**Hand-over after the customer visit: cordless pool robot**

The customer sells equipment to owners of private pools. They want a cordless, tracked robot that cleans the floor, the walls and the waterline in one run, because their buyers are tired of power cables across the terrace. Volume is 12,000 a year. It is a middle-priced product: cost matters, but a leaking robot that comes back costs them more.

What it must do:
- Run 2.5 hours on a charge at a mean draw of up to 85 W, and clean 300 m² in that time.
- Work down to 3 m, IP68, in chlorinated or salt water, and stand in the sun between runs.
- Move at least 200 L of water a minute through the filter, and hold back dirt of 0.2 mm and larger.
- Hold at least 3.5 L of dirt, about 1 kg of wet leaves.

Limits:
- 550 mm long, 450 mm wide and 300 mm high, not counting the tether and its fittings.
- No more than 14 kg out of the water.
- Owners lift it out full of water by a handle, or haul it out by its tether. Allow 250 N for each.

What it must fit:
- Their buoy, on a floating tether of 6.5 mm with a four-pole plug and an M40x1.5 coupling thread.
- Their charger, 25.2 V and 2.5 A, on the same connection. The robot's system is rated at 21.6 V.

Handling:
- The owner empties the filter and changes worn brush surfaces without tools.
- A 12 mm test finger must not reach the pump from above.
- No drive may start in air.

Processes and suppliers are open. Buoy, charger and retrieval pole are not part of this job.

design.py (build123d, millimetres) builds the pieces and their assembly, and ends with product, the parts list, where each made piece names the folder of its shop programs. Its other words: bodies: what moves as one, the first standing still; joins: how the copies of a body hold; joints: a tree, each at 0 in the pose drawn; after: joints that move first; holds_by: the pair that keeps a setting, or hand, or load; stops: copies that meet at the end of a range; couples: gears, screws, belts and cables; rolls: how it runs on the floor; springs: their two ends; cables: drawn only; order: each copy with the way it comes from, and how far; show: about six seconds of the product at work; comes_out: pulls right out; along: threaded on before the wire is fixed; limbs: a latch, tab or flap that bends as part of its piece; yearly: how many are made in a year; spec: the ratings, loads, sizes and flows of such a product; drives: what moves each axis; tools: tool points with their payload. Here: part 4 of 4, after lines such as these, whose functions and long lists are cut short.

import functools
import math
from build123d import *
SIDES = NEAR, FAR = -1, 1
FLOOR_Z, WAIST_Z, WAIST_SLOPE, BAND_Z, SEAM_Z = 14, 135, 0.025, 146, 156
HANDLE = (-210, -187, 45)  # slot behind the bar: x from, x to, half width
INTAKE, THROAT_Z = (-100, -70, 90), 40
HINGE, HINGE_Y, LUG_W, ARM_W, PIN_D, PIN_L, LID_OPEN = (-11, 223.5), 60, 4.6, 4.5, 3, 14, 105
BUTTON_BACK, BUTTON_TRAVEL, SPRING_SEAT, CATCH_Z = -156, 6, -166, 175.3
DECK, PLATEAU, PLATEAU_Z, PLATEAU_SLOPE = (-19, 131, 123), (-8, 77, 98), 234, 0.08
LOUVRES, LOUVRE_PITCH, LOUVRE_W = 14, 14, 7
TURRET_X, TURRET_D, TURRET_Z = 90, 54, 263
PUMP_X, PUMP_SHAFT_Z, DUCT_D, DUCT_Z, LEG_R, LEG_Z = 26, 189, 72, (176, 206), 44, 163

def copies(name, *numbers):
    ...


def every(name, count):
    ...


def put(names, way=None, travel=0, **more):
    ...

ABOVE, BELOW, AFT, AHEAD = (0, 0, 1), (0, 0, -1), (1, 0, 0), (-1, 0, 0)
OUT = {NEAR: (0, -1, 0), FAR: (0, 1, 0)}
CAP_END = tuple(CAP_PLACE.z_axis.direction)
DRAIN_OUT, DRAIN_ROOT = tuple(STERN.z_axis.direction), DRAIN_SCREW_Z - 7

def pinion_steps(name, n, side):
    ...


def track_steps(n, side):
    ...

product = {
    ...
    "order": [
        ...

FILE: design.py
        {"group": "frame 2", "steps": [
            put("Far frame-1"), put(copies("Brush bush", 2, 4, 7), OUT[NEAR], 10), put("Brush bush-6", OUT[FAR], 10),
            put("Pivot pin-1", OUT[FAR], 20), put("Pivot washer-1", OUT[NEAR], 10), put("Pivot screw-1", OUT[NEAR], 15)]},
        {"group": "drain", "steps": [put("Drain panel-1"), put("Drain flap-1", [-v for v in DRAIN_OUT], 10)]},
        {"group": "cap", "steps": [put("Socket cap-1"), put("Cap seal-1", [-v for v in CAP_END], 25)]},
        {"group": "plug", "steps": [put("Tether plug-1"), put("Plug O-ring-1", BELOW, 15)]},
        put("Hull-1"), put("Intake lip-1", ABOVE, 145), put(every("Skirt", 2), BELOW, 10), put(every("Clamp strip", 2), BELOW, 12), put(every("Skirt screw", 6), BELOW, 20), put("@drain", DRAIN_OUT, 20), put(every("Drain screw", 3), [-v for v in DRAIN_OUT], 15),
        put("Ballast-1", ABOVE, 130), put("Ballast-2", ABOVE, 110), put(every("Ballast screw", 2), ABOVE, 145), put("@motor unit", ABOVE, 145), put(every("Mount screw", 4), BELOW, 25),
        # Both plugs hang on the top's leads, and are screwed on while it is held a hand's breadth above the hull
        put("@filter", ABOVE, 145), put(["Lamp plug-1", "Turret plug-1"], ABOVE, 15), put("@top", ABOVE, 60), put(every("Seam screw", 4), ABOVE, 40), put(copies("Seam screw", 5, 6), BELOW, 200),
        put("@frame 1", OUT[NEAR], 15), put(every("Frame screw", 5), OUT[NEAR], 20),
        put("@half brush 1", path=[[0, 20, 0], [-60, 0, -60]]), put("Brush rod-1", OUT[FAR], 290), put("@half brush 2", OUT[FAR], 160), put("@rear roller", path=[[0, 20, 0], [60, 0, -60]]),
        put("@frame 2", OUT[FAR], 20), put(copies("Frame screw", 6, 7, 8, 9, 10), OUT[FAR], 20),
        put("Brush gear-1", OUT[FAR], 15), put("Hub screw-3", OUT[FAR], 20), put("Relay gear-1", OUT[FAR], 15), put("Pivot washer-2", OUT[FAR], 10), put("Pivot screw-2", OUT[FAR], 20),
        *pinion_steps("Brush pinion-1", 3, FAR), *track_steps(1, NEAR), *track_steps(2, FAR), *(put(mat, in_place="wound") for mat in every("Brush sleeve", 4)),
        # Nut and collar come threaded on the tether
        put("@plug", ABOVE, 20), put("Tether nut-1", ABOVE, 50), put("Tether collar-1", ABOVE, 20), put("Cap strap-1", ABOVE, 12), put("@cap", [-v for v in CAP_END], 11),
    ],
    "show": [
        {"move": {"impeller": 720, "intake flap": 70, "rear brush": 180}, "seconds": 0.7},
        {"move": {"near wheel": 360, "far wheel": 360, "impeller": 3600, "rear brush": 1080}, "seconds": 2.5, "steady": True},
        {"move": {"intake flap": 0, "impeller": 3960, "button": BUTTON_TRAVEL}, "seconds": 0.5},
        {"move": {"lid": LID_OPEN}, "seconds": 1.2},
        {"move": {"basket": 170}, "seconds": 1.4},
    ],
    # As drawn it weighs 10.3 kg and displaces 10.0 L flooded, which leaves 2.8 N in the middle of the tracks, and 1.3 N with 0.1 L of air in salt water.
    # The jet adds 3.8 N. The centre of buoyancy lies about 8 above the centre of mass.
    "spec": {"size": [490, 404, None], "grams": 12000, "volts": 21.6, "watts": 85, "ip": 68, "run_hours": 2.5,
             "loads": [{"on": "Shell-1", "newtons": 250, "way": [-1, 0, 0.3], "at": [HANDLE[0], 0, SEAM_Z + 8]},  # lifted full of water by its handle
                       {"on": "Socket-1", "newtons": 250, "way": [0, 0, 1], "at": [TURRET_X, 0, TURRET_Z]},  # or hauled out by its tether
                       {"in": "Motor box-1", "bar": 0.3}],  # at 3 m the 0.3 bar press from outside
             "flows": [{"of": "water", "bar": 0.02, "in": [sum(INTAKE[:2]) / 2, 0, FLOOR_Z + 4], "out": [PUMP_X, 3.5 * LOUVRE_PITCH, PLATEAU_Z + 1], "open": {"intake flap": 70}}]},
}
